We build interactive exhibits and need one working prototype to show clients how a talking prop feels across a table. It is a half-size human skull that listens, answers aloud and moves its jaw with its voice.

1. Quantity: one a year. Low cost, with ordinary bought parts where they serve.
2. Size: upright with the mouth shut, at most 110 mm front to back, 80 mm wide and 110 mm high. Mass below 250 g without the power adapter.
3. Look: white bone. Single teeth and skull seams must read at arm's length. The eye sockets are empty but glow when it is awake.
4. Speech: understandable at 1 m in a quiet room. It must also hear a person at 1 m.
5. Jaw: front teeth part by at least 10 mm, up to four times a second, without knocking shut.
6. Stance: on a table, face tilted back 30 to 50 degrees towards a standing visitor. It must not tip on a 15 degree slope, open or closed.
7. Computer: our software runs on a Raspberry Pi Zero 2 W. The board is 65 x 30 mm, with four 2.75 mm holes on 58 x 23 mm, a 40-pin header and up to 3 W of heat.
8. Supply: our 5.1 V, 2.5 A USB adapter. Sustained draw at most 11 W.
9. Handling: visitors will touch it. The chin must survive a 10 N sideways push from either side.
10. Access: we open it by hand in front of clients, and it keeps talking while open. Closed, it must stay together when lifted by the crown. The jaw drive must be replaceable with hand tools.
11. Use: indoors at up to 25 °C, closed, for an hour at a time.

The maker is a prop and exhibit workshop with filament, resin and powder printers, a laser cutter, a small mill and lathe, vacuum forming, mould making and an electronics bench. Outside suppliers cover circuit boards, sheet metal, castings and hardware.

**Design reasoning**

**What has to fit in half a skull**

At half size the cranium is 69 mm wide. With a 3 mm wall, 63 mm remains inside, so the 65 mm computer cannot lie across the head. It lies lengthwise, with its sockets to the skull's left.

The jaw's load is small. Jaw, servo and bracket weigh about 22 g at some 20 mm from the hinge: 0.022 x 9.81 x 0.02 = 0.004 N m. Four swings a second add under 0.002 N m. The hard case is the visitor's finger. Ten newtons at the bottom of the chin, 48 mm from the hinge, make 0.48 N m across it.

**Where the jaw drive goes**

A servo in the cranium could work the jaw through a rod. It would need a crank, a slot in the floor and two separate hinges, each adding play. I put the servo under the floor, with its shaft as the hinge.

The case could be fixed to the skull, but its two lug screws would then sit under the floor, behind the jaw. I reverse it: the skull holds the output and the case swings with the jaw. One bolt through the floor then releases the whole drive. The price is more moving mass and a lead that flexes.

A 9 g micro servo gives 0.06 N m steady, 0.18 N m stalled and 600 degrees a second unloaded. It crosses the 20 degree range in 33 ms, against 125 ms available each way. Stalled, it bites with only 0.18 / 0.043 = 4 N at the front teeth.

The servo's upper lug reaches 11 mm above its shaft and must stay under the floor. That keeps the hinge 8 mm below the jaw's knuckles, so they slide about 3 mm forward in their hollows as the mouth opens.

**Holding the output still**

The anchor must join a crosswise M2 bolt to a vertical M3 bolt. A bought crimp terminal, trimmed, drilled and tapped, would save making that piece. But a push on the chin would bend its 2.2 x 4.4 mm copper blade: 10 x 36.7 / 3.55 = 103 MPa, enough to yield soft copper unless the knuckles meet their hollows first. So the anchor is mild steel, with a blade of 4.2 x 6 mm. The bending falls to 10 x 36.7 / 17.6 = 21 MPa, or 10 x 31.7 / 11.2 = 28 MPa across its bolt hole, and mild steel yields at about 235 MPa.

Its upper end, 6.4 x 6 mm, and the servo horn's arm share a keyhole in a boss under the floor, with 0.2 mm of play. The M3 x 12 bolt has 6 mm of thread engaged. A stall presses the horn on the keyhole wall 9.5 mm from the hinge: 0.18 / 0.0095 = 19 N. Over about 4 x 1.5 mm that is 3 MPa, and no glue carries it. The same force reaches the anchor at the hinge, so the M3 bolt's clamping must also keep its upper end from tilting under 0.18 N m. A push on the chin asks for more: 10 x 44.2 = 442 N mm, or 442 / 3.2 = 138 N of clamping. Tightened to 0.2 N m, the bolt gives about 330 N. That puts 11 MPa on the resin under the washer, which will creep, so the clamping left after warm use has to be measured before release.

The push also twists the anchor, by 10 x 36.4 = 364 N mm. A round end would leave that to the 4.6 mm wide horn arm and the bolt's friction. The flat sides take it as two forces of about 364 / 5 = 73 N, or 8 MPa on the resin.

**A second bearing for the finger push**

The servo's own bush is 4 mm long. Alone, it would see at least 0.48 / 0.004 = 120 N at its ends. So the head of the M2 bolt runs in a ring on the jaw's left branch, 14.5 mm from the bush, which cuts the force to 33 N for a push from either side. The bolt's bending stress is 33 x 2.65 / 0.34 = 260 MPa at its thread core; class 8.8 yields at 640 MPa. Between anchor and servo the bending is 33 x 6.2 = 205 N mm, which only clamping of 205 / 3 = 68 N keeps off the bolt. The output's acetal thread, 3.5 mm of it engaged, carries that at about 68 / 11 = 6 MPa of shear, far below its strength. But acetal creeps too, so this clamping also has to be measured after warm use.

The servo slides in from behind, but a fork open to the back would not hold the bolt: pushed towards the skull's right, the left branch moves forward. So the ring is closed, and the bolt goes in last, through a 4.1 mm hole in the branch that shows from the side. The push bends the ring's 2.15 mm wall with 33 x 3.1 / 3.14 = 33 N mm, or 12 MPa.

A nylon bracket holds both servo lugs and is screwed to a bar across the jaw. A bead of hot glue also joins case and jaw; the screws carry a stall without it. Levered at the foot's edge, 180 / 2.5 = 72 N pulls on the two, under 2 MPa of shear in nylon that takes over 20.

**Opening by hand**

Screws would need a tool, and a loose lid would fall off when lifted. The cut runs above the brow and falls 12 degrees to the back. Three 3 mm pins in 3.3 mm sockets locate the cap, and two pairs of 4 x 2 mm magnets hold it. I estimate 3.8 N a pair, so 7.6 N against the 1.4 N weight of the 145 g below.

Opened, the front of the top board stands about 8 mm above the rim. The speaker's lead is long enough for the cap to lie on the table while the skull talks.

**Voice, ears and eyes**

Separate modules for servo pulses, sound and lamps would fill the cranium with wiring. One four-layer add-on board with the computer's outline does all three, on 11 mm spacers over the 40-pin header.

Its lamps shine up into the white dome, which throws the light back through slits in the eye sockets. The lamps themselves stay out of sight.

The 28 mm speaker would be muffled inside a closed shell. It faces out through 19 holes of 2.4 mm in the back of the cap. A glued ring parts the sound in front of the cone from that behind. A USB microphone under the computer hears through a duct to the nose.

**Standing with the face up**

A lump of putty would hold the lean at first, but it creeps. A rigid stand sets 40 degrees. Its sole is 46 x 56 mm, and two posts enter the back of the head and take M2.5 screws.

With the cap off, I estimate the centre of mass 36 mm up and 17 mm behind the sole's front edge. It tips at atan(17/36) = 25 degrees. With the jaw fully open, the servo's lower lug clears the sole by 2 mm. A plain rubber sheet, 0.8 mm thick, is glued under the whole sole and cut out round the stand screws. It only stops sliding. A putty pad would do that too, but its tack on the table would load the cap's magnets in a lift.

**Making one**

A mould or vacuum-forming tool does not pay for one head, and filament layers would blur teeth 2.6 mm wide. Skull, jaw, cap and stand are printed in white resin. The skull prints with its cut towards the platform, so most support marks stay inside. The bracket is nylon powder, because its screws form their own threads. The anchor is milled from mild steel. Brass inserts glued into the resin take the spacers and stand screws.

**Heat, power and cables**

Air enters by the base opening and leaves by the nose and behind the cheeks, over 30 mm higher when the head leans back. At an estimated 9 K/W, the computer's 3 W warms the inside by 27 K. Lamps and chips at 0.7 A, full brightness, would add 3.5 W, or 32 K. Sound's 0.2 A adds 1 W, or 9 K. Together they would pass the computer's 70 °C rating, so the add-on board holds lamps and chips to 0.1 A, or 4.5 K, and the eyes will be dimmer.

That leaves 4 K, too little on an estimated 9 K/W, so the cap also needs vents near its top that keep the lamps hidden. Their size, place and slant have to be worked out from where the lamps sit on the board. The model doesn't have these vents, and they hold up its release. An hour's closed test must confirm both limit and vents. Many printing resins soften near 60 °C, so the shell needs a grade that stays stiff at the 66 °C expected.

A battery would take room the boards need, so the adapter stays outside. Computer, sound and lamps draw 0.6 + 0.2 + 0.1 = 0.9 A, or 4.6 W, before the jaw moves. All peaks with a stalled servo reach 1.85 A. Through an estimated 0.16 ohm that leaves 4.8 V.

The power cable is tied to a lug inside. The servo lead slides in a slit eye that keeps it off the rim.

**Assembly and service**

1. Glue in inserts and magnets, and the rubber sheet under the stand.
2. Screw servo to bracket and press on the horn.
3. Slide the servo into the jaw from behind and screw it. Set in anchor and nut from behind, drive the M2 bolt through the left branch, tighten the nut against the anchor and add the glue.
4. Lift the jaw into its keyhole and tighten the floor bolt; fit the stand.
5. Feed the cables through the base and plug the power into the computer. Fit computer, spacers and add-on board, glue the speaker into the cap, then plug in servo and speaker.
6. Set the pulse limits so that the teeth stay just apart, draw the servo lead down through its eye and close the cap.

To change the servo, take out the boards and undo the floor bolt; jaw and servo come down together. The M2 bolt comes out through the left branch, and the glue peels off.

**Check against the brief**

- Quantity: met, with no tooling. Cost: not costed; prints, add-on board and bought parts still have to be priced.
- Size: met, about 99 x 69 x 100 mm of 110 x 80 x 110. Mass: met by estimate, 180 g of 250.
- Look and eye glow: to be tested on the first print.
- Speech and hearing at 1 m: to be tested.
- Jaw opening: met, about 13 mm between the front teeth, of 10 needed. Four a second: met on unloaded speed, 33 ms of 125, as the load is only 0.006 of 0.18 N m. Silent closing: to be tested once the limits are set.
- Stance: met at 40 degrees. Slope: met by estimate, 25 degrees against 15 with the cap off, the worse case.
- Computer fit: met. Four bosses match its 58 x 23 mm holes, and the add-on board's socket its 40 pins.
- Supply: met. A stalled jaw takes 1.6 x 5.1 = 8.2 W, and brief peaks 9.4 W, of 11 W allowed. Without the 0.1 A limit set for heat, the stall would take 11.2 W.
- Chin push: to be tested. The closed ring holds the bolt from either side, the anchor's blade sees 28 MPa of its 235, and its flat sides keep it from turning. The clamping of floor bolt and M2 bolt has to be settled first.
- Opening by hand and lifting by the crown: met by estimate. Drive replacement: met, with a screwdriver, a 1.5 mm hex key, a 4 mm spanner and a 5 mm one for the spacers.
- An hour closed at 25 °C: not met yet, then to be tested; about 52 °C inside from the computer alone, 61 °C with sound, 66 °C with the lamps held to 0.1 A, and over 90 °C at full brightness.

I accept two inconveniences: the memory card is reached only by taking off the top board and tipping up the computer, and pulling the plug is the only stop.

design.py (build123d, millimetres) builds the pieces and their assembly, and ends with product, the parts list, where each made piece names the folder of its shop programs. Its other words: bodies: what moves as one, the first standing still; joins: how the copies of a body hold; joints: a tree, each at 0 in the pose drawn; cables: drawn only; order: each copy with the way it comes from, and how far; show: about six seconds of the product at work; beside: lies by the product; in_place: wound, tied or threaded where it sits; yearly: how many are made in a year; spec: the ratings, loads, sizes and flows of such a product; drives: what moves each axis; tools: tool points with their payload. Part 1 of 2:

FILE: design.py
import functools
import math
from bisect import bisect

from build123d import *
from build123d import BRepBuilderAPI_MakeFace


# ---- The head, held upright: origin between the ear holes, the face toward -y, z = 0 at the floor of the eye sockets.
# Only the skull's left half (+x) is listed; the right is its mirror image.
# A form is (blend, "egg", centre, half sizes, fullness) or (blend, "rib", beads of x, y, z, radius).
# Each flows into those above it over its blend; a negative blend carves.
CRANIUM = {
    "vault": (0, "egg", (0, 6, 21), (34.5, 42.5, 33), 2.2),  # back of the head
    "forehead": (6, "egg", (0, -15.5, 22), (29, 27.3, 26.5), 2.25),
    "crown": (4, "egg", (0, -3, 33), (21, 29, 21), 2.15),
    "occiput": (8, "egg", (0, 17, 3), (25, 23.5, 14), 2.2),
    "temporal lobe": (6, "egg", (18, -4, 8), (14.5, 18, 11.5), 2.3),
}
FACE = {
    "base": (4, "rib", (0, -22, 1, 6), (0, -2, 0, 5)),
    "mask": (4, "egg", (0, -31, 8), (23.5, 11, 14), 2.4),
    "temple": (-6, "egg", (32, -23.5, 2), (8.5, 6.5, 16), 2),
    "brow": (3.5, "rib", (1.5, -42.3, 19.5, 2.8), (7, -41.8, 21, 3.3), (13, -39.5, 21.5, 3), (19, -35.5, 20, 2.3)),
    "socket rim": (3, "rib", (7, -41.3, 17, 1.5), (12, -41.2, 18.2, 1.5), (18, -38.8, 17.3, 1.6), (22.6, -35.3, 14.6, 1.7), (24.8, -33.3, 10.5, 1.7),
                   (24.8, -32.8, 5, 2), (23, -34, 0, 2), (18, -37.7, -1.2, 1.5), (12, -39.6, -0.3, 1.3), (7, -40.8, 3, 1.3)),
    "upper jaw": (4, "egg", (0, -32, -10), (13.3, 11.5, 15), 2.4),
    "cheek": (3, "egg", (21.8, -32, -3), (5.3, 5.2, 5.8), 2.7),
    "cheek wing": (3, "rib", (25.2, -31, 5.5, 1.5), (25.7, -29.5, 0.5, 2.1)),
    "cheek root": (5, "rib", (9.5, -33.5, -9.5, 4.3), (15, -34.3, -4.3, 4.3), (20, -33.5, -3, 3.8)),
    "nose side": (5, "rib", (3, -40.5, 10, 2), (4, -41, 3, 2.5), (5, -40.5, -4, 3)),
    "nose bridge": (3.5, "rib", (0, -42.4, 13.5, 2.4), (0, -44.7, 9, 2.3), (0, -48, 4.6, 2.2)),
    "nose": (2.5, "egg", (0, -41, -3), (6.5, 7, 9.5), 2.2),
    "nose rim": (2, "rib", (1.2, -48.8, 4, 1.2), (3, -47.8, 3, 1.2), (4.6, -46.2, -0.5, 1.2), (5.5, -45.4, -4.5, 1.2), (5.5, -45, -8, 1.1),
                 (4.4, -45.3, -10.6, 1.1), (2.2, -45.9, -11, 1)),
    "gum": (3, "egg", (0, -34, -20), (12.3, 13.3, 9), 2.2),
    "gum front": (3, "rib", (1, -42.5, -13, 3), (1.5, -44.5, -22, 3)),
    "gum back": (3, "rib", (8, -38, -19, 3.2), (9.2, -26, -17.5, 3.5)),
    "gum line": (-1, "egg", (0, -46, -42), (60, 52, 19.2), 2),
    "palate": (-2.5, "egg", (0, -28, -24), (7.3, 15, 8), 2.3),
}
# A stroke raises the skin along a line, or sinks it: (height, beads of x, y, z, half width).
FACE_STROKES = {
    "first root": (0.75, (2, -48, -23, 1.4), (2, -46.8, -17, 1.1)),
    "second root": (0.7, (5.6, -46.5, -23, 1.2), (5, -45.5, -17.5, 1)),
    "eye tooth root": (0.95, (9, -43.8, -22.5, 1.4), (8.2, -42.8, -15, 1.3)),
    "fourth root": (0.4, (11.3, -40.5, -22, 1.2), (10.8, -40, -17.5, 1)),
    "fifth root": (0.35, (12.6, -37, -22, 1.2), (12.4, -36.5, -17.5, 1)),
    "first furrow": (-0.3, (4, -47.3, -22, 0.6), (3.6, -46.3, -17.5, 0.7)),
    "second furrow": (-0.45, (7.3, -45.3, -22, 0.7), (6.6, -44.3, -17, 0.9)),
    "gum edge": (0.35, (5.6, -46.4, -22.3, 0.9), (8.6, -44.2, -22.2, 0.9), (10.8, -41.3, -22, 0.9), (12.2, -37.5, -21.6, 0.9)),
    "spine ridge": (0.9, (0, -46.8, -12, 0.9), (0, -46.5, -15.5, 0.7)),
    "nose sill": (-0.5, (3, -45.6, -14, 1.4), (5.5, -43.6, -13.5, 1.3)),
    "cheek hollow": (-0.9, (12, -39.5, -6, 3), (13, -38, -9, 3)),
    "nose root": (-0.9, (0, -45.5, 14.8, 2), (3, -44.5, 14.8, 2)),
    "brow furrow": (-0.5, (0, -44, 26, 3), (12, -41.5, 26.5, 2.8), (21, -35, 23.5, 2.5)),
    "temporal line": (0.6, (24.5, -33, 16, 1.2), (25.5, -30, 20.5, 1.3), (27.5, -24, 25, 1.6), (30.5, -14, 30, 2.2)),
    "nose side suture": (-0.25, (2.3, -44.2, 13, 0.5), (2.5, -45.1, 10.5, 0.5), (3.5, -44.8, 6.5, 0.5)),
    "brow notch": (-0.35, (11.4, -42.6, 17.5, 0.6), (12, -43.6, 19.2, 0.6)),
    "coronal suture": (-0.35, (0, -9, 54, 1), (9.6, -10.6, 52.2, 1), (19.6, -14.3, 46.2, 1), (26.8, -19.3, 36.6, 1), (28.2, -24.5, 28, 0.9),
                       (27.7, -26, 21, 0.8), (26.1, -25.8, 16, 0.8)),
    "crown suture": (-0.3, (0, -9, 54, 1.1), (0, 7, 54.5, 1.2), (0, 22, 52.1, 1.3), (0, 38, 44.3, 1.5)),
    "ear suture": (-0.3, (27.6, -21.1, 16.4, 0.9), (32.7, -11, 19.8, 1), (34.4, 2, 20.5, 1.1), (33.7, 13, 14.5, 1.2),
                   (30.6, 17, 6, 1.2)),
    "neck knuckle": (1.6, (8, 9, -12.6, 2), (10, 14, -12.6, 2.2)),
}
HEAD_CORE, HEAD_TILT = (0, -28, 1), 14  # the skin is laid in rings about a line from the nose to the back of the head
# The socket's middle (x, z), its far end, and the y at which its rim begins
ORBIT_AT, ORBIT_APEX, ORBIT_FRONT = (15, 8.6), (12.3, -22, 8), (-28.5, -31.5)
ORBIT_RIM = (9.3, 9.3, 8.6, 8.3, 9.3, 9.9, 9.5, 8.2, 7.6, 8.1, 9.2, 9.3)  # radius every 30 degrees, from the outer side over the top
ORBIT_WALL = [(0, 0, 1), (0.2, 0.32, 0.93), (0.4, 0.62, 0.74), (0.6, 0.85, 0.48), (0.8, 1, 0.22), (0.94, 0.985, 0.07), (1.04, 1.03, 0.004),
              (1.14, 1.14, 0)]  # share of the radius before and after sinking, share of the depth
ORBIT_ROOF = 0.7  # the roof arches up behind the rim
# x, z; from and to y: the board's light comes through here
ORBIT_SLIT, SLIT_SPAN = [(10.1, 8.7), (11.2, 6.2), (12.8, 8), (15.8, 9.7), (13, 9.4)], (-27, -14)
# The slit lies in a dish, and a funnel behind it leaves a thin lip that glows: the outline in x, z; then y and the share of its size
ORBIT_DISH = [(8.8, 8.9), (11.6, 10.7), (16.6, 10.7), (14.4, 6.6), (11.2, 5)]
DISH_WAY = [(-28, 1.3), (-25.5, 1.2), (-23.5, 1.03), (-22, 0.8), (-21.3, 0.6), (-21, 0.35)]
FUNNEL_WAY = [(-19.9, 0.4), (-19.6, 0.8), (-18.8, 1.1), (-17, 1.3), (-15, 1.3)]
ORBIT_GROOVE = [(11.9, -25.9, 4.2, 0.6), (14.9, -27.5, 3, 1), (18, -30.1, 2.6, 1.4)]
ORBIT_WINDOW = [(17.2, -29.6, 2.9, 1.2, 0.8), (19.9, -24.6, 0.9, 1.5, 1.1)]  # the groove's outer end opens behind the cheek
# The nose is one pear-shaped opening: its left half in x, z; then y, the share of its width and of its height, and the drop of its roof
NOSE_OPENING = [(0, 4.3), (1, 4.5), (2.1, 4.8), (3.4, 4.1), (4.7, 1.9), (5.7, -1.2), (6.3, -4.3), (6.4, -7.5), (5.8, -10.1), (4.3, -11.6),
                (2.3, -11.6), (0, -11.1)]
NOSE_WAY = [(-56, 1.02, 1.02, 0), (-50, 1.02, 1.02, 0), (-46.5, 1.01, 1.01, 0), (-44.3, 0.93, 0.94, 0), (-41.5, 0.88, 0.91, 0.1),
            (-36, 0.9, 0.85, 1), (-30, 0.88, 0.7, 3.4), (-26, 0.8, 0.55, 4.8), (-24, 0.5, 0.35, 5.8)]
# The thin wall between the passages, from the roof down into the spine: z, x, the y of its ragged front edge, half thickness
SEPTUM = [(5.6, 0, -47.6, 0.8), (4.8, 0, -48.8, 0.8), (3.7, 0, -48.2, 0.5), (2.6, 0.1, -48.8, 0.5), (1.5, 0.2, -48.5, 0.5), (0.7, 0.3, -46.2, 0.4),
          (-0.6, 0.2, -46.6, 0.4), (-1.8, 0.1, -45.1, 0.4), (-3.2, 0.1, -46, 0.4), (-4.6, 0, -45, 0.4), (-6, -0.1, -46.1, 0.45),
          (-7.4, -0.1, -46, 0.55), (-8.8, -0.2, -47, 0.8), (-10, -0.2, -48.2, 1.3), (-10.9, -0.2, -50.2, 1.9), (-11.9, -0.2, -49.1, 1.8),
          (-13.2, -0.1, -48.1, 1.4), (-14.6, 0, -47.5, 1), (-16, 0, -45.5, 0.8)]
SEPTUM_BACK, SEPTUM_EDGE = -27, 2.6  # it thins to its front edge over this many half thicknesses
NOSE_SCROLLS = [[(6.4, -42.5, -3.6, 0.8, 1), (5, -39.5, -4.6, 1.3, 1.6), (4.5, -33, -5.3, 1.3, 1.6)],
                [(5.2, -38, -0.6, 0.6, 1.8), (4, -34.5, -0.8, 0.9, 2.3), (3.7, -31, -1.8, 0.9, 1.6)]]
# The cheek arch, from the cheek to above the ear: x, y, z, half thickness, half height.
ARCH = [(23.6, -33.6, -3, 1.2, 3), (26.7, -29.6, -2.8, 2, 5.6), (28.8, -23.5, -2.2, 2.1, 4.4), (30.1, -16, -1.1, 1.9, 2.6),
        (30.7, -9.5, -0.6, 2, 2.3), (30.4, -3.5, 0.8, 2.2, 2), (30.3, 3, 3, 2, 2.1), (30, 9, 5.5, 1.6, 2)]
MASTOID_AT, MASTOID_HALF, MASTOID_PULL = (24.5, 7.5, -3.5), (5.5, 6, 6.5), (0, -2, -8)  # the knob behind the ear
# A tooth: x, y, turn of its face, width, thickness, z of its neck, z of its tip, how far the tip leans out, kind.
# The front teeth are uneven and listed from right to left. The lower ones close just in front of the upper, but for a gap at the left eye tooth.
UPPER_FRONT_TEETH = [
    (-8.2, -42.9, -52, 3.9, 3.5, -22.4, -26.7, -0.2, "point"),
    (-5.3, -45.3, -27, 3.5, 2.8, -22.6, -26.9, -0.4, "shovel"),
    (-1.9, -46.5, -14, 4.1, 2.9, -22.7, -27.1, -0.4, "shovel"),
    (2, -46.5, 7, 4.2, 2.9, -22.6, -27.2, -0.3, "shovel"),
    (5.5, -45.1, 30, 3.5, 2.8, -22.6, -26.5, 0, "peg"),
    (8.6, -42.5, 54, 3.9, 3.5, -22.5, -26.6, 0, "point")]
UPPER_BACK_TEETH = [
    (10.1, -39.3, 70, 3.5, 3.9, -22.2, -26.1, 0, "cusp"),
    (10.7, -36.1, 80, 3.4, 4, -22, -25.7, 0, "cusp"),
    (11, -32.2, 86, 4.9, 4.8, -21.6, -25.1, 0, "grinder"),
    (10.7, -27.6, 94, 4.5, 4.4, -21, -24.5, 0, "grinder")]
LOWER_FRONT_TEETH = [
    (-5.9, -45.4, -38, 3, 3.1, -31.2, -26.5, 1.2, "point"),
    (-3.4, -46.6, -16, 2.7, 2.7, -31, -26.1, 1.3, "blade"),
    (-0.9, -47.1, -4, 2.6, 2.7, -31, -26.2, 1.4, "blade"),
    (1.6, -47.1, 6, 2.7, 2.7, -31.2, -26.4, 1.4, "blade"),
    (4, -46.5, 18, 2.6, 2.8, -31.4, -26.2, 1.3, "peg"),
    (6.3, -45.1, 38, 3, 3.1, -31.8, -26.8, 0.9, "peg")]
LOWER_BACK_TEETH = [
    (8.3, -42.6, 60, 3.3, 3.5, -31.2, -27.3, 0.2, "cusp"),
    (9.8, -39.6, 70, 3.4, 3.7, -30.4, -26.6, 0, "cusp"),
    (10.9, -35.7, 78, 4.9, 4.5, -29.6, -26.1, 0, "grinder"),
    (11.7, -31.1, 82, 4.7, 4.5, -28.8, -25.6, 0, "grinder"),
    (12.2, -26.9, 85, 4, 4.2, -28, -25, 0, "grinder")]
# A web joins the front teeth behind their necks: x, y, z, half height, half thickness
UPPER_WEB = [(0, -46.3, -23.2, 2, 0.6), (3.9, -45.6, -23.1, 2, 0.6), (7, -43.6, -22.9, 2, 0.6), (9.4, -40.9, -22.7, 1.8, 0.6), (10.2, -39, -22.5, 1.4, 0.6)]
LOWER_WEB = [(0, -47.3, -29.9, 2.3, 0.6), (2.7, -46.9, -29.9, 2.3, 0.6), (5, -45.8, -30, 2.2, 0.6), (7.1, -43.9, -30.1, 2, 0.6),
             (8.3, -42.3, -30.1, 1.5, 0.6)]
# A crown from the root (-0.4) through the neck (0) to the tip (1): share of the width and of the thickness; and its fullness.
CROWNS = {
    "blade": ([(-0.4, 0.45, 0.4), (-0.12, 0.55, 0.6), (0.05, 0.66, 0.88), (0.35, 0.86, 0.95), (0.7, 1.04, 0.72), (0.93, 1, 0.44), (1.01, 0.72, 0.24)],
              2.6),
    "shovel": ([(-0.4, 0.5, 0.4), (-0.12, 0.62, 0.55), (0.05, 0.8, 0.9), (0.35, 1.01, 1.04), (0.66, 1.05, 0.84), (0.9, 0.88, 0.5), (1.01, 0.5, 0.22)],
               2.4),
    "peg": ([(-0.4, 0.5, 0.4), (-0.12, 0.6, 0.55), (0.05, 0.76, 0.88), (0.35, 0.98, 1.02), (0.68, 1.04, 0.84), (0.9, 0.86, 0.54), (1.01, 0.44, 0.24)],
            2.3),
    "point": ([(-0.4, 0.5, 0.4), (-0.12, 0.62, 0.55), (0.05, 0.8, 0.92), (0.35, 1.01, 1.02), (0.62, 1.04, 0.88), (0.88, 0.72, 0.54),
               (1.01, 0.26, 0.2)], 2.3),
    "cusp": ([(-0.4, 0.5, 0.4), (-0.12, 0.68, 0.55), (0.05, 0.86, 0.9), (0.35, 1.01, 1.02), (0.65, 1.04, 0.99), (0.9, 0.82, 0.82), (1, 0.48, 0.58),
              (0.92, 0.2, 0.25)], 2.4),
    "grinder": ([(-0.4, 0.6, 0.45), (-0.12, 0.76, 0.6), (0.05, 0.9, 0.9), (0.35, 1.02, 1.02), (0.65, 1.04, 1), (0.9, 0.9, 0.86), (1, 0.66, 0.62),
                 (0.88, 0.3, 0.28)], 3),
}
# The jaw, from the chin to the rear edge: a point on its lower edge, one on its upper edge, half thickness low, midway and high, and its bow outward.
JAW = [
    (0, -43.4, -45.7, 0, -46.7, -30.2, 3.9, 2.8, 2, -0.5),
    (5.7, -42.1, -45.6, 4.8, -45.8, -30.3, 3.7, 2.8, 2, -0.5),
    (10.3, -37.6, -43.8, 8.6, -42, -30, 2.9, 2.8, 2.3, -0.2),
    (14.2, -31, -41.3, 10.9, -36, -29, 2.5, 2.9, 2.8, 0.3),
    (16.6, -25.5, -38.7, 12, -30.5, -28.2, 2.2, 3, 3, 0.7),
    (18.2, -21.5, -36.7, 13.7, -25.3, -27, 1.8, 2.6, 3, 0.8),
    (19.6, -18.3, -35.6, 17.8, -22.6, -22.5, 1.6, 2, 1.8, 0.3),
    (20.8, -15.5, -35, 19.9, -21.8, -15, 1.5, 1.8, 1.2, 0),
    (21.7, -13.2, -34.3, 21.3, -21.5, -6, 1.4, 1.6, 0.9, -0.4),
    (22.2, -11.7, -33.6, 21.7, -17.3, -8, 1.4, 1.5, 0.8, -0.6),
    (22.5, -10.4, -32.8, 22.3, -12.5, -10.5, 1.4, 1.5, 0.9, -0.7),
    (22.6, -9.3, -31.8, 23, -8.3, -7.5, 1.4, 1.5, 1.5, -0.8),
    (22.6, -8.3, -30.4, 23.7, -5.5, -4.5, 1.4, 1.5, 2.1, -0.8),
]
JAW_STROKES = {
    "chin": (1.3, (0, -47.5, -40.3, 3), (0, -47.3, -41.5, 3.8)),
    "chin roll": (0.5, (2, -46.8, -42, 2.4), (8, -43.6, -41.8, 2.2)),
    "chin ridge": (0.7, (0, -47.6, -35, 0.9), (0, -47.5, -39, 1.3)),
    "chin hollow": (-0.8, (3.3, -46.6, -36.3, 2), (6, -45, -37.5, 2.2)),
    "slanted ridge": (0.8, (19.8, -23, -22, 1.3), (18, -27, -28.5, 1.7), (16, -33, -35, 2.2)),
    "first root": (0.55, (1.3, -48.5, -31.5, 0.9), (1.3, -48, -34, 0.8)),
    "second root": (0.55, (4.2, -47.8, -31.5, 0.9), (4.1, -47.2, -34, 0.8)),
    "eye tooth root": (0.6, (7.4, -46.2, -31.5, 1.1), (7.3, -45.3, -35, 1)),
    "fourth root": (0.3, (10, -43.3, -31.3, 1), (10.2, -42.5, -34, 0.9)),
}
KNUCKLE_AT, KNUCKLE = (24.3, -5.3, -5.8), (3.6, 2.7, 2.4)
JAW_BACK = 2.2  # the rounding of the rear edge
JAW_NERVE_HOLE = [(9.5, -41.2, -36.6, 0.45), (10.8, -42.9, -36.4, 0.55)]
EYE_NERVE_HOLE = [(11.5, -38, -4, 0.45), (11.6, -40.2, -4.3, 0.55)]
EAR_HOLE = [(27.4, 0.8, -1.5, 1.3, 1.6), (32, 0.8, -1.8, 1.6, 2)]
SUTURE_R = 0.25  # the sharp sutures are grooves along these lines on the skin
CHEEK_SUTURE = [(10.2, -42.1, 0.4), (11.5, -41.5, -0.9), (13.3, -41, -1.1), (14.9, -40.6, -1.8), (16.6, -40.4, -1.6), (18.1, -39.8, -2.7),
                (19.2, -39.2, -3.6), (19.2, -38.7, -4.9), (20.2, -38.1, -5.8), (20.3, -37.3, -7.2)]
NOSE_SUTURE = [(0, -44.6, 13.5), (0.1, -46.2, 11), (-0.1, -47.7, 8.5), (0, -49.8, 6)]
ROOT_SUTURE = [(0, -44.2, 14.6), (1.2, -44, 14.3), (2.3, -43.5, 14.5), (3.6, -43.3, 13.8), (4.8, -43.2, 13.3)]
RIM_SUTURE = [(23, -33.3, 12), (23.4, -35, 12.4), (24.2, -35.8, 12.6), (25.4, -35, 12.2), (25.8, -33.2, 12.8), (24.9, -31, 12.5)]
TEMPLE_SUTURE = [(25.2, -27.5, 13.4), (25.9, -26.6, 15.7), (26.6, -25.6, 17.4), (27.5, -23.6, 18.1), (28.7, -22.4, 20.2)]

# ---- The inside of the shell
WALL = 3
CUT_FRONT, CUT_SLOPE, CUT_LENGTH = (0, -41.5, 32.3), 12, 91  # the cap's cut, which falls toward the back
CUT = Pos(CUT_FRONT) * Rot(-CUT_SLOPE, 0, 0)
PIN_D, PIN_L, PIN_PLAY, PINS = 3, 3, 0.3, [(26, 21.5), (-26, 21.5), (0, 86.8)]  # the cap's pins, on the cut
# Two pairs of magnets face each other across the cut and hold the cap down with 3.8 N each
MAGNET_D, MAGNET_H, MAGNET_PLAY, MAGNET_SUNK, MAGNETS = 4, 2, 0.2, 0.1, [(30.3, 42), (-30.3, 42)]
MAGNET_PAD = [(31.8, -8, 1.6), (30.3, -3, 3.6), (30.3, 3, 3.6), (30.3, 8, 1.6)]  # x, height over the cut, radius
JAW_AXIS, JAW_RANGE = (0, -7, -14), 20
HOLLOW_R, HOLLOW_W = 13, 42  # the servo's hollow under the floor
BRAIN_CASE = CRANIUM | {  # the room inside lies one wall within these forms
    "temple": FACE["temple"],
    "socket roof": (-3, "egg", (13, -33, 7), (13, 12, 11), 2.3),
    "nose roof": (-3, "egg", (0, -33, 2), (8, 14, 14), 2.2),
    "servo hump": (-2, "rib", (*JAW_AXIS, HOLLOW_R), (HOLLOW_W / 2, *JAW_AXIS[1:], HOLLOW_R)),
    "side pin pad": (-2, "rib", (27, -21.2, 24, 1.6), (27, -20.4, 28.5, 1.6)),
    "back pin pad": (-2, "rib", (0, 43.6, 10, 1.6), (0, 44.6, 15, 1.6)),
}
BRAIN_CORE = (0, 0, 32)
NECK_HOLE_AT, NECK_HOLE = (0, 17.2), (7.8, 8.8)  # the base opening, which passes both cables
NECK_FLARE = [(-17, 1.4), (-14, 1.2), (-12, 0.4), (-10.2, -0.2), (-8.4, 0.5), (-6.5, 1.4), (-3, 0)]  # z, widening: no sharp edge meets a cable
KNUCKLE_PLAY = 0.9
# The duct to the nose also brings the user's voice to the microphone
NOSE_DUCT = [(0, -27, 2, 5, 5.5), (0, -21.5, 7.3, 5.5, 6.5), (0, -15, 13, 5.5, 6.5)]
CHEEK_VENT = [(18, -15.5, 7.5, 3), (20.8, -23.2, -0.8, 2.9)]

SERVO_L, SERVO_W, SERVO_UP, SERVO_DOWN, SERVO_AXIS = 22.8, 12.2, 6.8, 15.9, 6.1  # micro 9 g; heights from the underside of its lugs
LUG_L, LUG_T, LUG_PITCH, LUG_HOLE = 32.3, 2.5, 27.8, 2
COLLAR_D, COLLAR_H, GEAR_COVER_D, SPLINE_D, SPLINE_H, SPLINE_TEETH, SPLINE_THREAD_L = 11.6, 4, 5.6, 4.8, 3, 20, 6
LEAD_EXIT, LEAD_SLOT, LEAD_SLANT, WIRE_D = 4, 0.6, 0.4, 1.1  # the lead leaves the short end, leaning to the back
SERVO_X, SERVO_SLANT = -4, 15  # the long end hangs down and forward
SERVO = Plane((SERVO_X, *JAW_AXIS[1:]), (0, math.sin(math.radians(SERVO_SLANT)), math.cos(math.radians(SERVO_SLANT))), (1, 0, 0)).location
HORN = Plane((SERVO_X, *JAW_AXIS[1:]), (0, 0, 1), (1, 0, 0)).location  # its arm points up
SPLINE_TOP = SERVO_UP + COLLAR_H + SPLINE_H
HORN_TOP, HORN_T, HORN_HUB_D, HORN_ARM_L, HORN_ARM_W = SPLINE_TOP + 1.2, 1.5, 7.2, 11.5, 4.6
HORN_HOLE_D, HORN_HOLES = 1, [(5.5, 0), (7.5, 0), (9.5, 0)]
# The bracket holds the case by both lugs, and its foot is screwed into a seat on a bar across the jaw; in the servo's frame
CASE_PLAY, BRACKET_R, BRACKET_BACK, BRACKET_T, BRACKET_END = 0.25, 12.2, 3, 5.5, -22
CASE_MIDDLE = SERVO_AXIS - SERVO_L / 2
LUG_HOLES = [(CASE_MIDDLE + side * LUG_PITCH / 2, 0) for side in (1, -1)]
FOOT_L, FOOT_H, FOOT_SOLE, FOOT_SCREW_PITCH, FOOT_CHAMFER = 19, 7, -23.5, 10, 0.4
FOOT_W = BRACKET_R - SERVO_W / 2 - CASE_PLAY
FOOT = SERVO * Plane((FOOT_SOLE, BRACKET_R - FOOT_W / 2, -SERVO_X), (0, 0, 1), (1, 0, 0)).location  # x across the head, y to the back, z up the case
FOOT_HOLES = [(side * FOOT_SCREW_PITCH / 2, 0) for side in (1, -1)]
BAR_PLAN = [(11.5, 4.6), (16.8, -0.8), (13.5, -6.2)]  # the left half, in the foot's frame
BAR_T, SEAT_DEPTH, SEAT_PLAY, LEAD_IN, JAW_CASE_PLAY = 3, 1, 0.2, 0.3, 0.5
SERVO_SCREW_D, SERVO_SCREW_L, SERVO_SCREW_HEAD, SERVO_SCREW_PILOT, SERVO_SCREW_CLEAR = 2, 8, (3.8, 1.66), 1.6, 2.4
M2, M2_PITCH, M2_CLEAR = 2, 0.4, 2.2
M25, M25_PITCH, M25_CLEAR = 2.5, 0.45, 2.7
M3, M3_PITCH, M3_CLEAR, M3_WASHER = 3, 0.5, 3.2, (7, 0.5)
PAN_HEAD, NUT = {M25: (5, 2.1), M3: (5.6, 2.4)}, {M2: (4, 1.6)}  # across, high
SERVO_BOLT_L, SERVO_BOLT_HEAD, SERVO_BOLT_KEY, SERVO_BOLT_OUT = 12, (3.8, 2), 1.5, 1.5  # ISO 4762; its head stands this far off the nut
# The anchor is a steel piece that hangs from the floor. Its blade lies on the horn and is drilled for the servo bolt.
ANCHOR = Pos(SERVO_X + HORN_TOP, *JAW_AXIS[1:])  # on the horn's face: x outward, heights from the jaw axis
ANCHOR_HEAD, ANCHOR_W, ANCHOR_TOP, ANCHOR_THREAD_L = 6.4, 6, 12.5, 6.5  # the upper end's thickness, the width of both ends
ANCHOR_BLADE, ANCHOR_NECK, ANCHOR_BELOW = 4.2, 5, 4  # the blade's thickness, its upper end, and how far it hangs below the axis
NUT_SEAT = HORN_TOP + ANCHOR_BLADE
BOLT_SEAT = NUT_SEAT + NUT[M2][1] + SERVO_BOLT_OUT
FLOOR_BOLT = Pos(ANCHOR_HEAD / 2, 0)
# The anchor's upper end and the horn's arm lie in one keyhole of a boss under the floor
KEY_BOSS_AT, KEY_BOSS, KEY_MOUTH, KEY_PLAY, KEY_LEAD_IN = (2.4, 0), (11.6, 10.6, 3), 7.5, 0.2, 0.4  # length, width, corners
FLOOR_TOP, FLOOR_BOSS_D, FLOOR_BOSS_H, FLOOR_BOSS_TAPER, FLOOR_BOLT_L = 18, 9, 6, 16, 12
# The jaw's second bearing: the servo bolt's head runs in a ring on the inner face of the left branch, 15 mm from the servo's own bush.
# The ring's bore goes on through the branch, and the bolt enters there
RING_SPAN, RING_D, RING_PLAY, RING_BORE_L = (18.6, 22.3), 8.4, 0.3, 10
GLUE = [(3, -16, -27, 2.8), (8.5, -17, -27.3, 3.6), (14, -17, -25.6, 4.5), (17.3, -17, -25.3, 4)]

# ---- The boards: Raspberry Pi Zero outline and holes, x from the memory card's end to the back, the header at +y.
BOARD_L, BOARD_W, BOARD_R, BOARD_HOLE = 65, 30, 3, 2.75
BOARD_HOLES = [(x, y) for x in (-29, 29) for y in (-11.5, 11.5)]
COMPUTER_T, ADDON_T, BOARD_GAP, BOARD_ROOM = 1.4, 1.6, 11, 0.6
STACK = Pos(2.3, -3.3, 15.3) * Rot(-17, 0, 0) * Rot(0, 0, 97)  # the back end dips into the cranium, and the USB plugs turn it a little
ADDON = STACK * Pos(0, 0, COMPUTER_T + BOARD_GAP)
BOSS_D, BOSS_FOOT_D, BOSS_H = 7.5, 9, 20
INSERT_D, INSERT_L, INSERT_PLAY = 3.5, 5, 0.3
SPACER_AF, SPACER_STUD, SPACER_THREAD_L, BOARD_SCREW_L, SCREW_ROOM = 5, 6, 6, 6, 0.6
SCREWED_HOLES = BOARD_HOLES[2:]  # the top board lies on its four spacers, held by its socket and by two screws at the back
PITCH, PIN_SQUARE, PIN_HIGH, PIN_TAIL, PIN_HOLE, HEADER_BAR = 2.54, 0.64, 6, 3, 1, 2.5
HEADER_Y = 11.5
HEADER_PINS = [((k - 9.5) * PITCH, HEADER_Y + row * PITCH / 2) for k in range(20) for row in (-1, 1)]  # in the order of their numbers
SERVO_HEADER_AT = (-10, -5.5)  # the middle pin of the first channel
SERVO_PINS = [(SERVO_HEADER_AT[0] + k * PITCH, SERVO_HEADER_AT[1] + row * PITCH) for k in range(4) for row in (1, 0, -1)]  # signal, supply, ground
SPARE_PINS = [(-30.3, (2.5 - k) * PITCH) for k in range(6)]  # the open pads along the front edge
SERVO_PLUG = (2.5, 7.7, 14)
SPEAKER_SOCKET_AT, SPEAKER_SOCKET, SPEAKER_PITCH, SPEAKER_PIN_HOLE, SOCKET_WALL = (21, -11), (4.5, 5.9, 6), 2, 0.75, 0.6  # JST PH
SPEAKER_PINS = [(SPEAKER_SOCKET_AT[0], SPEAKER_SOCKET_AT[1] + side * SPEAKER_PITCH / 2) for side in (1, -1)]
SPEAKER_PLUG_H = 6.5
CAPACITOR_AT, CAPACITOR_D, CAPACITOR_H = (-24.5, 4.3), 6.3, 5.8
CHIP_AT, CHIP, HEATSINK, FINS = (-6, -1), (14, 14, 1.2), (14, 14, 6), 5
RADIO_AT, RADIO = (10, 0), (12, 12, 1.6)
VIDEO_X, DATA_X, POWER_X = (-BOARD_L / 2 + x for x in (12.4, 41.4, 54))
VIDEO_SOCKET, USB_SOCKET, SOCKET_OUT = (11.2, 7.5, 3.2), (7.5, 5.6, 2.5), 1
MICRO_B, USB_A = (6.85, 5, 1.8), (12, 10, 4.5)  # USB plugs: width, length that enters, thickness
PLUG_GRIP = 0.03  # sockets are drawn this much closer than their plugs, for the spring of their contacts
PORT_Y, PORT_Z = -BOARD_W / 2 - SOCKET_OUT, COMPUTER_T + USB_SOCKET[2] / 2
CARD, CARD_SLOT, CARD_Y, CARD_OUT = (15, 11, 0.8), (11.4, 12, 1.4), 2, 2.5  # microSD
ADAPTER, ADAPTER_LEG, ADAPTER_DROP = (14.5, 8, 7), 14.5, 7.4  # U-shaped: the microphone lies under the computer
MIC, MIC_NECK = (18, 10.5, 7), 1.5
POWER_PLUG, POWER_TAIL_D, POWER_TAIL_L, POWER_D = (9.5, 8, 7), 5, 3, 3

# ---- The speaker lies in the back of the cap and faces out. Its rim is glued all round, which parts the sound in front from that behind
SPEAKER_D, SPEAKER_H, SPEAKER_RIM, SPEAKER_GASKET, SPEAKER_SHEET = 28, 5, 2, 0.6, 0.5
SPEAKER_TRAY, SPEAKER_FLOOR, SPEAKER_CUP, SPEAKER_VENT = 2.6, 22, 13.5, 2.2
SPEAKER = Pos(0, 32.3, 39.6) * Rot(-39, 0, 0)
SPEAKER_RING_D, SPEAKER_RING_BORE, SPEAKER_RING_H, SPEAKER_SEAT, SPEAKER_PLAY = 31, 24.6, 9, 1.6, 0.4
GRILLE_HOLE, GRILLE_PITCH, GRILLE_RINGS = 2.4, 4, 2  # rings of 6 and 12 sound holes round one in the middle

# ---- On the table: the skull leans back in its stand, and the cap lies beside it on its pins.
HEAD = Pos(0, 0, 31.5) * Rot(-40, 0, 0)
CAP = Pos(71, 37, PIN_L) * Rot(0, 0, 217) * Pos(0, -CUT_LENGTH / 2) * CUT.inverse()
SOLE_AT, SOLE, SOLE_T, SOLE_EDGE = (0, 6), (46, 56, 16), 2.5, 1  # width, length, corners
CRADLE_AT, CRADLE, CRADLE_H, CRADLE_TAPER, CRADLE_PLAY = (0, 19), (40, 25, 12), 8, 15, 0.3
POSTS, POST_D, POST_H, POST_PLAY = [(12.5, 15), (-12.5, 15)], 7, 10, 0.3  # spigots that enter spot faces of the skull
STAND_SEATS = [HEAD.inverse() * Pos(*post, POST_H) * Rot(180, 0, 0) for post in POSTS]  # on the upright head, z out of it
POST_BOSS_D, POST_BOSS_BELOW, POST_BOSS_H = 13, 3, 10  # the skull's bosses over them
STAND_SCREW_L, STAND_SCREW_SUNK = 12, 2.5
SHEET_T, SHEET_ROOM = 0.8, 1  # the rubber under the whole sole, and its room round the stand screws' heads

# ---- The ways of the cables, between their ends. The first two are given on the upright head
POWER_WAY = [
    (12.2, 36.6, 5), (1.7, 36.1, 1.3), (-2.7, 31.7, -1.2), (-4.9, 26.1, -4.1), (-7.2, 10.4, -15.9), (-25.7, -1.3, -20.3),
    (-31, -5.6, -22.2), (-35.5, -9.5, -26.7), (-35.7, -15.5, -43.8), (-26.6, -25.1, -59.2), (-19, -40.3, -72.8), (-13.6, -55.5, -85.6)]
SERVO_WAY = [
    (-16.7, -0.3, -6.7), (-17.2, 3.1, -8.8), (-18.1, 4.2, -11.8), (-24.3, 2.5, -17.9), (-28.9, 3.3, -20.9), (-27.5, 2.8, -31),
    (-19, 4.5, -31), (-6, 7.9, -23.5), (-3.1, 9.9, -15.2), (-3.4, 13.2, -8.6), (-11.9, 12.3, 2.1), (-20.5, 5.8, 8.1),
    (-23.1, -5.8, 19.3), (-26.5, -16.5, 34.6), (-24.6, -13.5, 38.7), (-25.6, -10.9, 44), (-15.3, -7, 47.4), (-3.7, -4, 49.3), (3.5, -2.6, 50.8)]
SPEAKER_WAY = [(11, 45, 41), (12.5, 53, 37), (15, 58.5, 25), (20, 60, 11), (29, 57, 2.6), (39, 52, 1.2), (49, 47, 4), (55.5, 42, 15),
               (61.5, 36.5, 25)]  # behind the skull and under the cap's rim
# The power cable is tied to a lug on the back wall, so that no pull reaches its plug: x toward the wall, z along the cable
TIE = Plane(POWER_WAY[1], (-0.11, 0.75, -0.65), (-0.81, -0.45, -0.38)).location
TIE_W, TIE_T, TIE_PLAY, TIE_HEAD, TIE_LUG, TIE_BAR = 2.5, 1, 0.3, (3.5, 4, 4.4), (3.4, 3, 8), 1.4
# The speaker's lead is tied in the same way under the crown, which spares its solder joints and keeps its slack away from the rim
LEAD_TIE = Plane((3.5, 12.5, 46), (0.1, 0.1, 1), (-0.5, 0.9, -0.04)).location
LEAD_D, LEAD_LUG_H = 2, 4.8
# The servo's lead slides in a slit eye, which holds it off the rim; x toward the wall, z along the lead
EYE = Plane(SERVO_WAY[12], (-0.97, 0.12, -0.1), (-0.2, -0.7, 0.71)).location
EYE_BORE, EYE_D, EYE_L, EYE_SLIT, EYE_ARM = 5, 8, 3, 1.4, (8.6, 4)
PLUG_ROOM = [(9, -2.2, 44.2, 8), (2, -2.2, 45, 8)]  # the cap is eased over the servo's plug, for the bend of its wires
SERVO_TWIST, SPEAKER_TWIST, SPEAKER_WIRE_D, TERMINAL_PITCH = -6, -8, 1, 2.4  # twist: degrees from point to point


# ---- Sculpting: forms are blended into one clay, and a spline skin is laid over it in rings.
def through(rows, t):
    """The row at t (0 to the last row's number) on a smooth curve through rows of numbers."""
    k = min(int(t), len(rows) - 2)
    t, b, c = t - k, rows[k], rows[k + 1]
    a = rows[k - 1] if k else [2 * p - q for p, q in zip(b, c)]
    d = rows[k + 2] if k + 2 < len(rows) else [2 * q - p for p, q in zip(b, c)]
    return [q + t * (r - p + t * (2 * p - 5 * q + 4 * r - s + t * (3 * (q - r) + s - p))) / 2 for p, q, r, s in zip(a, b, c, d)]


def finer(rows, steps, closed=False):
    """The same curve with so many steps from row to row."""
    if closed:
        return [through([rows[-1], *rows, *rows[:2]], 1 + k / steps) for k in range(steps * len(rows))]
    return [through(rows, k / steps) for k in range(steps * (len(rows) - 1) + 1)]


def ramp(value, start, end):
    """Rises smoothly from 0 at start to 1 at end."""
    t = min(max((value - start) / (end - start), 0), 1)
    return t * t * (3 - 2 * t)


def egg(centre, half, full):
    """How far a point lies outside an egg; with the middle and radius of a ball round it."""
    (cx, cy, cz), (a, b, c) = centre, half

    def gap(x, y, z):
        u, v, w = abs(x - cx) / a, abs(y - cy) / b, abs(z - cz) / c
        p, q, r = u ** (full - 1), v ** (full - 1), w ** (full - 1)
        size = (p * u + q * v + r * w) ** (1 / full)
        return (size - 1) * size ** (full - 1) / math.hypot(p / a, q / b, r / c)
    return gap, centre, 1.3 * max(half)


def rib(*beads, share=False):
    """The same for a round rib through beads; with share, the distance from its middle in radii."""
    beads = finer(beads, 3) if len(beads) > 2 else beads
    spans = [(*a, *(q - p for p, q in zip(a, b)), math.dist(a[:3], b[:3]) ** 2) for a, b in zip(beads, beads[1:])]

    def gap(x, y, z):
        least = math.inf
        for px, py, pz, r, dx, dy, dz, dr, square in spans:
            u, v, w = x - px, y - py, z - pz
            t = min(max((u * dx + v * dy + w * dz) / square, 0), 1)
            far = math.hypot(u - t * dx, v - t * dy, w - t * dz)
            least = min(least, far / (r + t * dr) if share else far - r - t * dr)
        return least
    middle = beads[len(beads) // 2][:3]
    return gap, middle, max(math.dist(middle, bead[:3]) + bead[3] for bead in beads)


def clay(forms, inset=0):
    """How far a point lies outside all the forms, blended; inset gives the far side of a wall."""
    forms = [(math.copysign(1, blend), 1.5 * abs(blend) or 1, *{"egg": egg, "rib": rib}[kind](*sizes)) for blend, kind, *sizes in forms.values()]

    def gap(x, y, z):
        point, total = (math.hypot(x, 0.5), y, z), math.inf  # the halves meet without a crease
        for way, width, form, middle, radius in forms:
            if math.dist(point, middle) - radius < way * total + width:
                a, b = way * total, form(*point)
                total = way * (min(a, b) - max(1 - abs(a - b) / width, 0) ** 3 * width / 6)
        return total + inset
    return gap


def surface_at(gap, start, way, far):
    """Where a line from start leaves the clay for the last time, as a distance; sought inward from far."""
    at = lambda r: gap(*(s + r * w for s, w in zip(start, way)))
    while (outer := at(far)) < 0:
        far += 2
    while (inner := at(near := far - max(0.8 * outer, 0.4))) > 0:
        far, outer = near, inner
    for _ in range(3):
        r = near + (far - near) * inner / (inner - outer)
        near, inner, far, outer = (near, inner, r, g) if (g := at(r)) > 0 else (r, g, far, outer)
    return r


def wrapped(gap, core, tilt, rings, steps):
    """Half rings of points on the clay, from its front to its back, each from the top down the left side."""
    c, s, far, out = math.cos(math.radians(tilt)), math.sin(math.radians(tilt)), [60] * (steps + 1), []
    for i in range(1, rings):
        a = math.pi * i / rings
        out.append([])
        for k in range(steps + 1):
            b = math.pi * k / steps
            x, y, z = math.sin(a) * math.sin(b), -math.cos(a), math.sin(a) * math.cos(b)
            way = (x, y * c - z * s, y * s + z * c)
            far[k] = surface_at(gap, core, way, far[k] + 3)
            out[-1].append([p + far[k] * w for p, w in zip(core, way)])
    return out


def both_sides(half_rings):
    """Whole rings, which start at the bottom."""
    return [[(-x, y, z) for x, y, z in ring[:0:-1]] + ring[:-1] for ring in half_rings]


def stroked(rings, strokes):
    """The rings, raised square to the skin along each stroke."""
    strokes = [(height, *rib(*beads, share=True)) for height, *beads in strokes.values()]
    out = [list(ring) for ring in rings]
    for i, (before, ring, after) in enumerate(zip(rings, rings[1:], rings[2:]), 1):
        for k, (x, y, z) in enumerate(ring):
            p = (abs(x), y, z)
            rise = sum(height * math.exp(-line(*p) ** 2) for height, line, middle, radius in strokes if math.dist(p, middle) < radius + 5)
            if abs(rise) > 0.001:
                u, v = ([b - a for a, b in zip(*pair)] for pair in ((before[k], after[k]), (ring[k - 1], ring[(k + 1) % len(ring)])))
                normal = [v[1] * u[2] - v[2] * u[1], v[2] * u[0] - v[0] * u[2], v[0] * u[1] - v[1] * u[0]]
                out[i][k] = [a + rise * n / math.hypot(*normal) for a, n in zip((x, y, z), normal)]
    return out


def skin(rings):
    """A smooth solid, shut at both ends: one cubic spline surface that has these closed rings as its control points."""
    mean = lambda *points: [sum(values) / len(points) for values in zip(*points)]
    net = []
    for ring in ([mean(*rings[0])] * len(rings[0]), *rings, [mean(*rings[-1])] * len(rings[0])):
        before, after = mean(ring[0], ring[0], ring[-1]), mean(ring[0], ring[0], ring[1])
        net.append([mean(before, after), after, *ring[1:], before, mean(before, after)])  # the seam closes without a crease
    flat = [[(i, k, 0) for k in range(len(net[0]) - 2)] for i in range(len(net) - 2)]
    spline = Face.make_surface_from_array_of_points(flat, min_deg=999, max_deg=999).geom_adaptor()  # a flat sheet with an even net of that size
    for i, row in enumerate(net, 1):
        for k, point in enumerate(row, 1):
            spline.SetPole(i, k, Vector(point).to_pnt())
    return Solid(Shell(Face.sew_faces([Face(BRepBuilderAPI_MakeFace(spline, 1e-7).Face())])[0]))


def oval(a, b, full=2, count=20):
    """Points round an oval of half sizes a and b; fuller than an ellipse above 2."""
    turns = [(math.cos(math.tau * k / count), math.sin(math.tau * k / count)) for k in range(count)]
    return [(a * c / size, b * s / size) for c, s in turns for size in [(abs(c) ** full + abs(s) ** full) ** (1 / full)]]


def limb(rows, across=(1, 0, 0), steps=4, count=20):
    """A bar with round ends through rows of x, y, z and one radius, or two: across and the other way."""
    rows = finer(rows, steps)
    centres, rings = [Vector(row[:3]) for row in rows], []
    for k, row in enumerate(rows):
        along = (centres[min(k + 1, len(rows) - 1)] - centres[max(k - 1, 0)]).normalized()
        up = along.cross(Vector(across)).normalized()
        side = up.cross(along)
        for angle in {0: (-75, -55, -30, 0), len(rows) - 1: (0, 30, 55, 75)}.get(k, (0,)):
            c, s = math.cos(math.radians(angle)), math.sin(math.radians(angle))
            rings.append([tuple(centres[k] + along * s * min(row[3:]) + side * u * c + up * v * c) for u, v in oval(row[3], row[-1], count=count)])
    return skin(rings)


def pair(*shapes):
    """These shapes of the left side, and their mirror images."""
    return [*shapes, *(shape.mirror(Plane.YZ) for shape in shapes)]


def mirrored(rows):
    """Rows that run from the middle to the left, carried on to the right."""
    return [(-x, *rest) for x, *rest in rows[:0:-1]] + rows


def sunk_orbit(point):
    """Where a point of the face goes when the eye socket is pressed in."""
    x, y, z = point
    u, w = x - ORBIT_AT[0], z - ORBIT_AT[1]
    rim = through([[r] for r in (ORBIT_RIM[-1], *ORBIT_RIM, *ORBIT_RIM[:2])], 1 + math.atan2(w, u) / math.tau % 1 * len(ORBIT_RIM))[0]
    share, stations = math.hypot(u, w) / rim, [row[0] for row in ORBIT_WALL]
    if share >= stations[-1]:
        return point
    k = bisect(stations, share) - 1
    _, wide, deep = through(ORBIT_WALL, k + (share - stations[k]) / (stations[k + 1] - stations[k]))
    roof = ORBIT_ROOF * math.sin(math.pi * max(deep, 0) ** 0.7) * ramp(w / math.hypot(u, w), 0, 1)
    way = (u * (wide / share - 1) + deep * (ORBIT_APEX[0] - ORBIT_AT[0]), deep * (ORBIT_APEX[1] - y),
           w * (wide / share - 1) + deep * (ORBIT_APEX[2] - ORBIT_AT[1]) + roof)
    return [p + ramp(y, *ORBIT_FRONT) * step for p, step in zip(point, way)]


def drawn_mastoid(point):
    """Where a point goes when the knob behind the ear is drawn out."""
    share = math.exp(-sum(((p - c) / half) ** 2 for p, c, half in zip(point, MASTOID_AT, MASTOID_HALF)) ** 1.3)
    return [p + share * step for p, step in zip(point, MASTOID_PULL)]


def nose_way():
    """The nose's opening and its passage over the palate."""
    outline = finer(NOSE_OPENING + [(-x, z) for x, z in NOSE_OPENING[-2:0:-1]], 3, closed=True)
    roof = NOSE_OPENING[0][1]
    return skin([[(x * wide, y, roof + (z - roof) * high - drop) for x, z in outline] for y, wide, high, drop in finer(NOSE_WAY, 2)])


def septum():
    rings = []
    for z, x, front, half in finer(SEPTUM, 2):
        edge, back = front + SEPTUM_EDGE * half, SEPTUM_BACK - half
        side = [(0.25, front + 0.1), (0.2 + 0.4 * half, (front + edge) / 2), (half, edge), (half, (2 * edge + back) / 3),
                (half, (edge + 2 * back) / 3), (half, back), (half / 2, SEPTUM_BACK)]
        rings.append([(x + u, y, z) for u, y in [*((-u, y) for u, y in side[::-1]), (0, front), *side]])
    return skin(rings)

def tooth(x, y, turn, width, thickness, neck, tip, lean, kind):
    rows, full = CROWNS[kind]
    rings = [[(u, v - lean * max(up, 0), neck + up * (tip - neck)) for v, u in oval(thick * thickness / 2, wide * width / 2, full)]
             for up, wide, thick in finer(rows, 2)]
    return Pos(x, y) * Rot(0, 0, turn) * skin(rings)


def teeth(front, back):
    return [*(tooth(*row) for row in front), *pair(*(tooth(*row) for row in back))]


def web(rows):
    return limb(mirrored(rows), (0, 0, 1), steps=2)


def knuckle():
    """The left one: an egg that lies across the top of the jaw's rear edge."""
    (x, y, z), (wide, long, high) = KNUCKLE_AT, KNUCKLE
    return limb([(x + side * (wide - high), y, z, long, high) for side in (-1, 1)], (0, 1, 0))


def jaw_rings(steps=7, count=60):
    """Sections of the jaw from the right rear edge round the chin to the left one."""
    rows = finer([(-r[0], *r[1:3], -r[3], *r[4:]) for r in JAW[:0:-1]] + JAW, steps)
    middles, rings = [(Vector(row[:3]) + Vector(row[3:6])) / 2 for row in rows], []
    for k, row in enumerate(rows):
        up, (low, mid, high, bow) = Vector(row[3:6]) - Vector(row[:3]), row[6:]
        run = middles[min(k + 3, len(rows) - 1)] - middles[max(k - 3, 0)]
        out = run.cross(up).normalized()
        along = up.cross(out).normalized()
        for angle in {0: range(-84, 1, 12), len(rows) - 1: range(0, 85, 12)}.get(k, (0,)):
            c, s, ring = math.cos(math.radians(angle)), math.sin(math.radians(angle)), []
            for n in range(count):
                v = (1 - math.cos(math.tau * n / count)) / 2
                thick = through([[low], [mid], [high]], 2 * v)[0]
                edge = math.sqrt(1 - (1 - min(min(v, 1 - v) * up.length / (1.3 * thick), 1)) ** 2)
                v = 0.5 + (v - 0.5) * c
                across = 4 * v * (1 - v) * bow + thick * edge * c * (1 if n > count / 2 else -1)
                ring.append(tuple(middles[k] + up * (v - 0.5) + out * across + along * s * JAW_BACK))
            rings.append(ring)
    return stroked(rings, JAW_STROKES)


UP = (Align.CENTER, Align.CENTER, Align.MIN)
DOWN = (Align.CENTER, Align.CENTER, Align.MAX)
OUTWARD = (Align.MIN, Align.CENTER, Align.CENTER)


@functools.cache
def head():
    """The closed head's outer skin."""
    rings = wrapped(clay(CRANIUM | FACE), HEAD_CORE, HEAD_TILT, 120, 100)
    return skin(stroked(both_sides([[drawn_mastoid(sunk_orbit(p)) for p in ring] for ring in rings]), FACE_STROKES))


@functools.cache
def brain_case():
    return skin(both_sides(wrapped(clay(BRAIN_CASE, WALL), BRAIN_CORE, 0, 56, 44)))


def suture(points, across=(0, 1, 0)):
    return limb([(*point, SUTURE_R) for point in points], across, steps=3, count=10)


def dish(way):
    """A hollow round the left slit, in front of it or behind."""
    mx, mz = (sum(values) / len(values) for values in zip(*ORBIT_DISH))
    return skin([[(mx + (x - mx) * share, y, mz + (z - mz) * share) for x, z in finer(ORBIT_DISH, 4, closed=True)] for y, share in way])


def magnet_pads():
    """They stand out from the wall on both sides of the cut."""
    return pair(CUT * limb([(x, MAGNETS[0][1], z, r) for x, z, r in MAGNET_PAD], steps=2))


def keyhole():
    """Round the anchor's upper end, which it keeps from turning, and the horn's arm."""
    with BuildSketch() as outline:
        with Locations(FLOOR_BOLT):
            Rectangle(ANCHOR_HEAD + KEY_PLAY, ANCHOR_W + KEY_PLAY)
            Rectangle(ANCHOR_HEAD / 2 + HORN_T + KEY_PLAY, HORN_ARM_W + KEY_PLAY, align=(Align.MAX, Align.CENTER))
    return outline.sketch


def knuckle_hollow():
    """The room that the left knuckle sweeps as the mouth opens."""
    turned = lambda angle: (Pos(JAW_AXIS) * Rot(angle, 0, 0) * Pos(Vector(KNUCKLE_AT) - JAW_AXIS)).position
    return limb([(*turned(angle), KNUCKLE[0] + 2 * KNUCKLE_PLAY, KNUCKLE[1] + KNUCKLE_PLAY) for angle in (0, JAW_RANGE / 2, JAW_RANGE)])


@functools.cache
def make_skull():
    with BuildPart() as eye:
        with BuildSketch():
            Circle(EYE_D / 2)
            Rectangle(*EYE_ARM, align=(Align.MIN, Align.CENTER))
        extrude(amount=EYE_L / 2, both=True)
        Hole(EYE_BORE / 2)
        fillet(eye.edges().filter_by(GeomType.CIRCLE).group_by(SortBy.RADIUS)[0], 0.7)
        Box(EYE_D, EYE_SLIT, EYE_L, align=(Align.MAX, Align.CENTER, Align.CENTER), mode=Mode.SUBTRACT)
    with BuildPart() as room:  # the brain case, less the bosses, pads, eye and lug that stand in it
        add(brain_case())
        with Locations(*[STACK * Pos(hole) for hole in BOARD_HOLES]):
            Cone(BOSS_FOOT_D / 2, BOSS_D / 2, BOSS_H, align=DOWN, mode=Mode.SUBTRACT)
        with BuildSketch(Plane(ANCHOR * FLOOR_BOLT).offset(FLOOR_TOP)):
            Circle(FLOOR_BOSS_D / 2)
        extrude(amount=-FLOOR_BOSS_H, taper=-FLOOR_BOSS_TAPER, mode=Mode.SUBTRACT)
        with Locations(*[HEAD.inverse() * Pos(*post, POST_H - POST_BOSS_BELOW) for post in POSTS]):
            Cone(POST_BOSS_D / 2, POST_D / 2, POST_BOSS_H, align=UP, mode=Mode.SUBTRACT)
        add([*magnet_pads(), EYE * eye.part], mode=Mode.SUBTRACT)
        with Locations(TIE * Pos(POWER_D / 2, 0)):
            Box(TIE_BAR + TIE_T + TIE_PLAY, 2.5 * POWER_D, TIE_W + 2 * TIE_PLAY, align=OUTWARD)  # a pocket to thread the tie in
            Box(*TIE_LUG, align=OUTWARD, mode=Mode.SUBTRACT)
        with Locations(TIE * Pos(POWER_D / 2 + TIE_BAR, 0)):
            Box(TIE_T + TIE_PLAY, 2 * POWER_D, TIE_W + 2 * TIE_PLAY, align=OUTWARD)  # its way under the lug's bar
    with BuildPart() as slit:
        with BuildSketch(Plane.XZ.offset(-SLIT_SPAN[0])):
            Polygon(*ORBIT_SLIT, align=None)
        extrude(amount=SLIT_SPAN[1] - SLIT_SPAN[0], dir=(0, 1, 0))
    with BuildPart() as hollow:
        with Locations(JAW_AXIS):
            Cylinder(HOLLOW_R, HOLLOW_W, rotation=(0, 90, 0))
        fillet(hollow.edges().filter_by(GeomType.CIRCLE), 1)
    with BuildPart() as key_boss:
        with BuildSketch(Plane.XY.offset(KEY_MOUTH)):
            with Locations(KEY_BOSS_AT):
                RectangleRounded(*KEY_BOSS)
        extrude(amount=HOLLOW_R + 1 - KEY_MOUTH)
    with BuildPart() as key_seat:  # the floor bolt draws the anchor up against its end
        extrude(Pos(0, 0, ANCHOR_TOP) * keyhole(), amount=KEY_MOUTH - ANCHOR_TOP)
        extrude(Pos(0, 0, KEY_MOUTH + KEY_LEAD_IN) * keyhole(), amount=-2 * KEY_LEAD_IN, taper=-35)
        with Locations(FLOOR_BOLT * Pos(0, 0, ANCHOR_TOP)):
            Cylinder(M3_CLEAR / 2, FLOOR_TOP - ANCHOR_TOP + 1, align=UP)
    with BuildPart() as skull:
        add(head())
        split(bisect_by=Plane(CUT), keep=Keep.BOTTOM)
        add(pair(slit.part, knuckle_hollow(), limb(ORBIT_GROOVE), limb(EYE_NERVE_HOLE), limb(EAR_HOLE, (0, 1, 0)), limb(CHEEK_VENT),
                 suture(CHEEK_SUTURE), suture(RIM_SUTURE, (0, 0, 1)), suture(TEMPLE_SUTURE, (1, 0, 0)))
            + [nose_way(), suture(NOSE_SUTURE), suture(mirrored(ROOT_SUTURE))], mode=Mode.SUBTRACT)
        add([septum(), *pair(limb(ARCH), *map(limb, NOSE_SCROLLS))])
        add(teeth(UPPER_FRONT_TEETH, UPPER_BACK_TEETH))
        add(web(UPPER_WEB))
        add(pair(dish(DISH_WAY), dish(FUNNEL_WAY), limb(ORBIT_WINDOW)) + [limb(NOSE_DUCT)], mode=Mode.SUBTRACT)
        add([room.part, hollow.part], mode=Mode.SUBTRACT)
        add(Pos(NECK_HOLE_AT) * skin([[(x, y, z) for x, y in oval(*(half + flare for half in NECK_HOLE), count=32)] for z, flare in NECK_FLARE]),
            mode=Mode.SUBTRACT)
        add(ANCHOR * key_boss.part)
        add(ANCHOR * key_seat.part, mode=Mode.SUBTRACT)
        with Locations(*STAND_SEATS):
            Cylinder((POST_D + POST_PLAY) / 2, POST_H, align=UP, mode=Mode.SUBTRACT)  # spot faces for the stand
        with Locations(*[STACK * Pos(hole) for hole in BOARD_HOLES], *STAND_SEATS):
            Cylinder((INSERT_D + INSERT_PLAY) / 2, INSERT_L, align=DOWN, mode=Mode.SUBTRACT)
            Cylinder(M25_CLEAR / 2, INSERT_L + SCREW_ROOM, align=DOWN, mode=Mode.SUBTRACT)
        with Locations(*[CUT * Pos(pin) for pin in PINS]):
            CounterSinkHole((PIN_D + PIN_PLAY) / 2, (PIN_D + PIN_PLAY) / 2 + 0.3, PIN_L + 0.5, 90)
        with Locations(*[CUT * Pos(place) for place in MAGNETS]):
            CounterSinkHole((MAGNET_D + MAGNET_PLAY) / 2, (MAGNET_D + MAGNET_PLAY) / 2 + 0.2, MAGNET_H + MAGNET_SUNK, 90)
    return skull.part
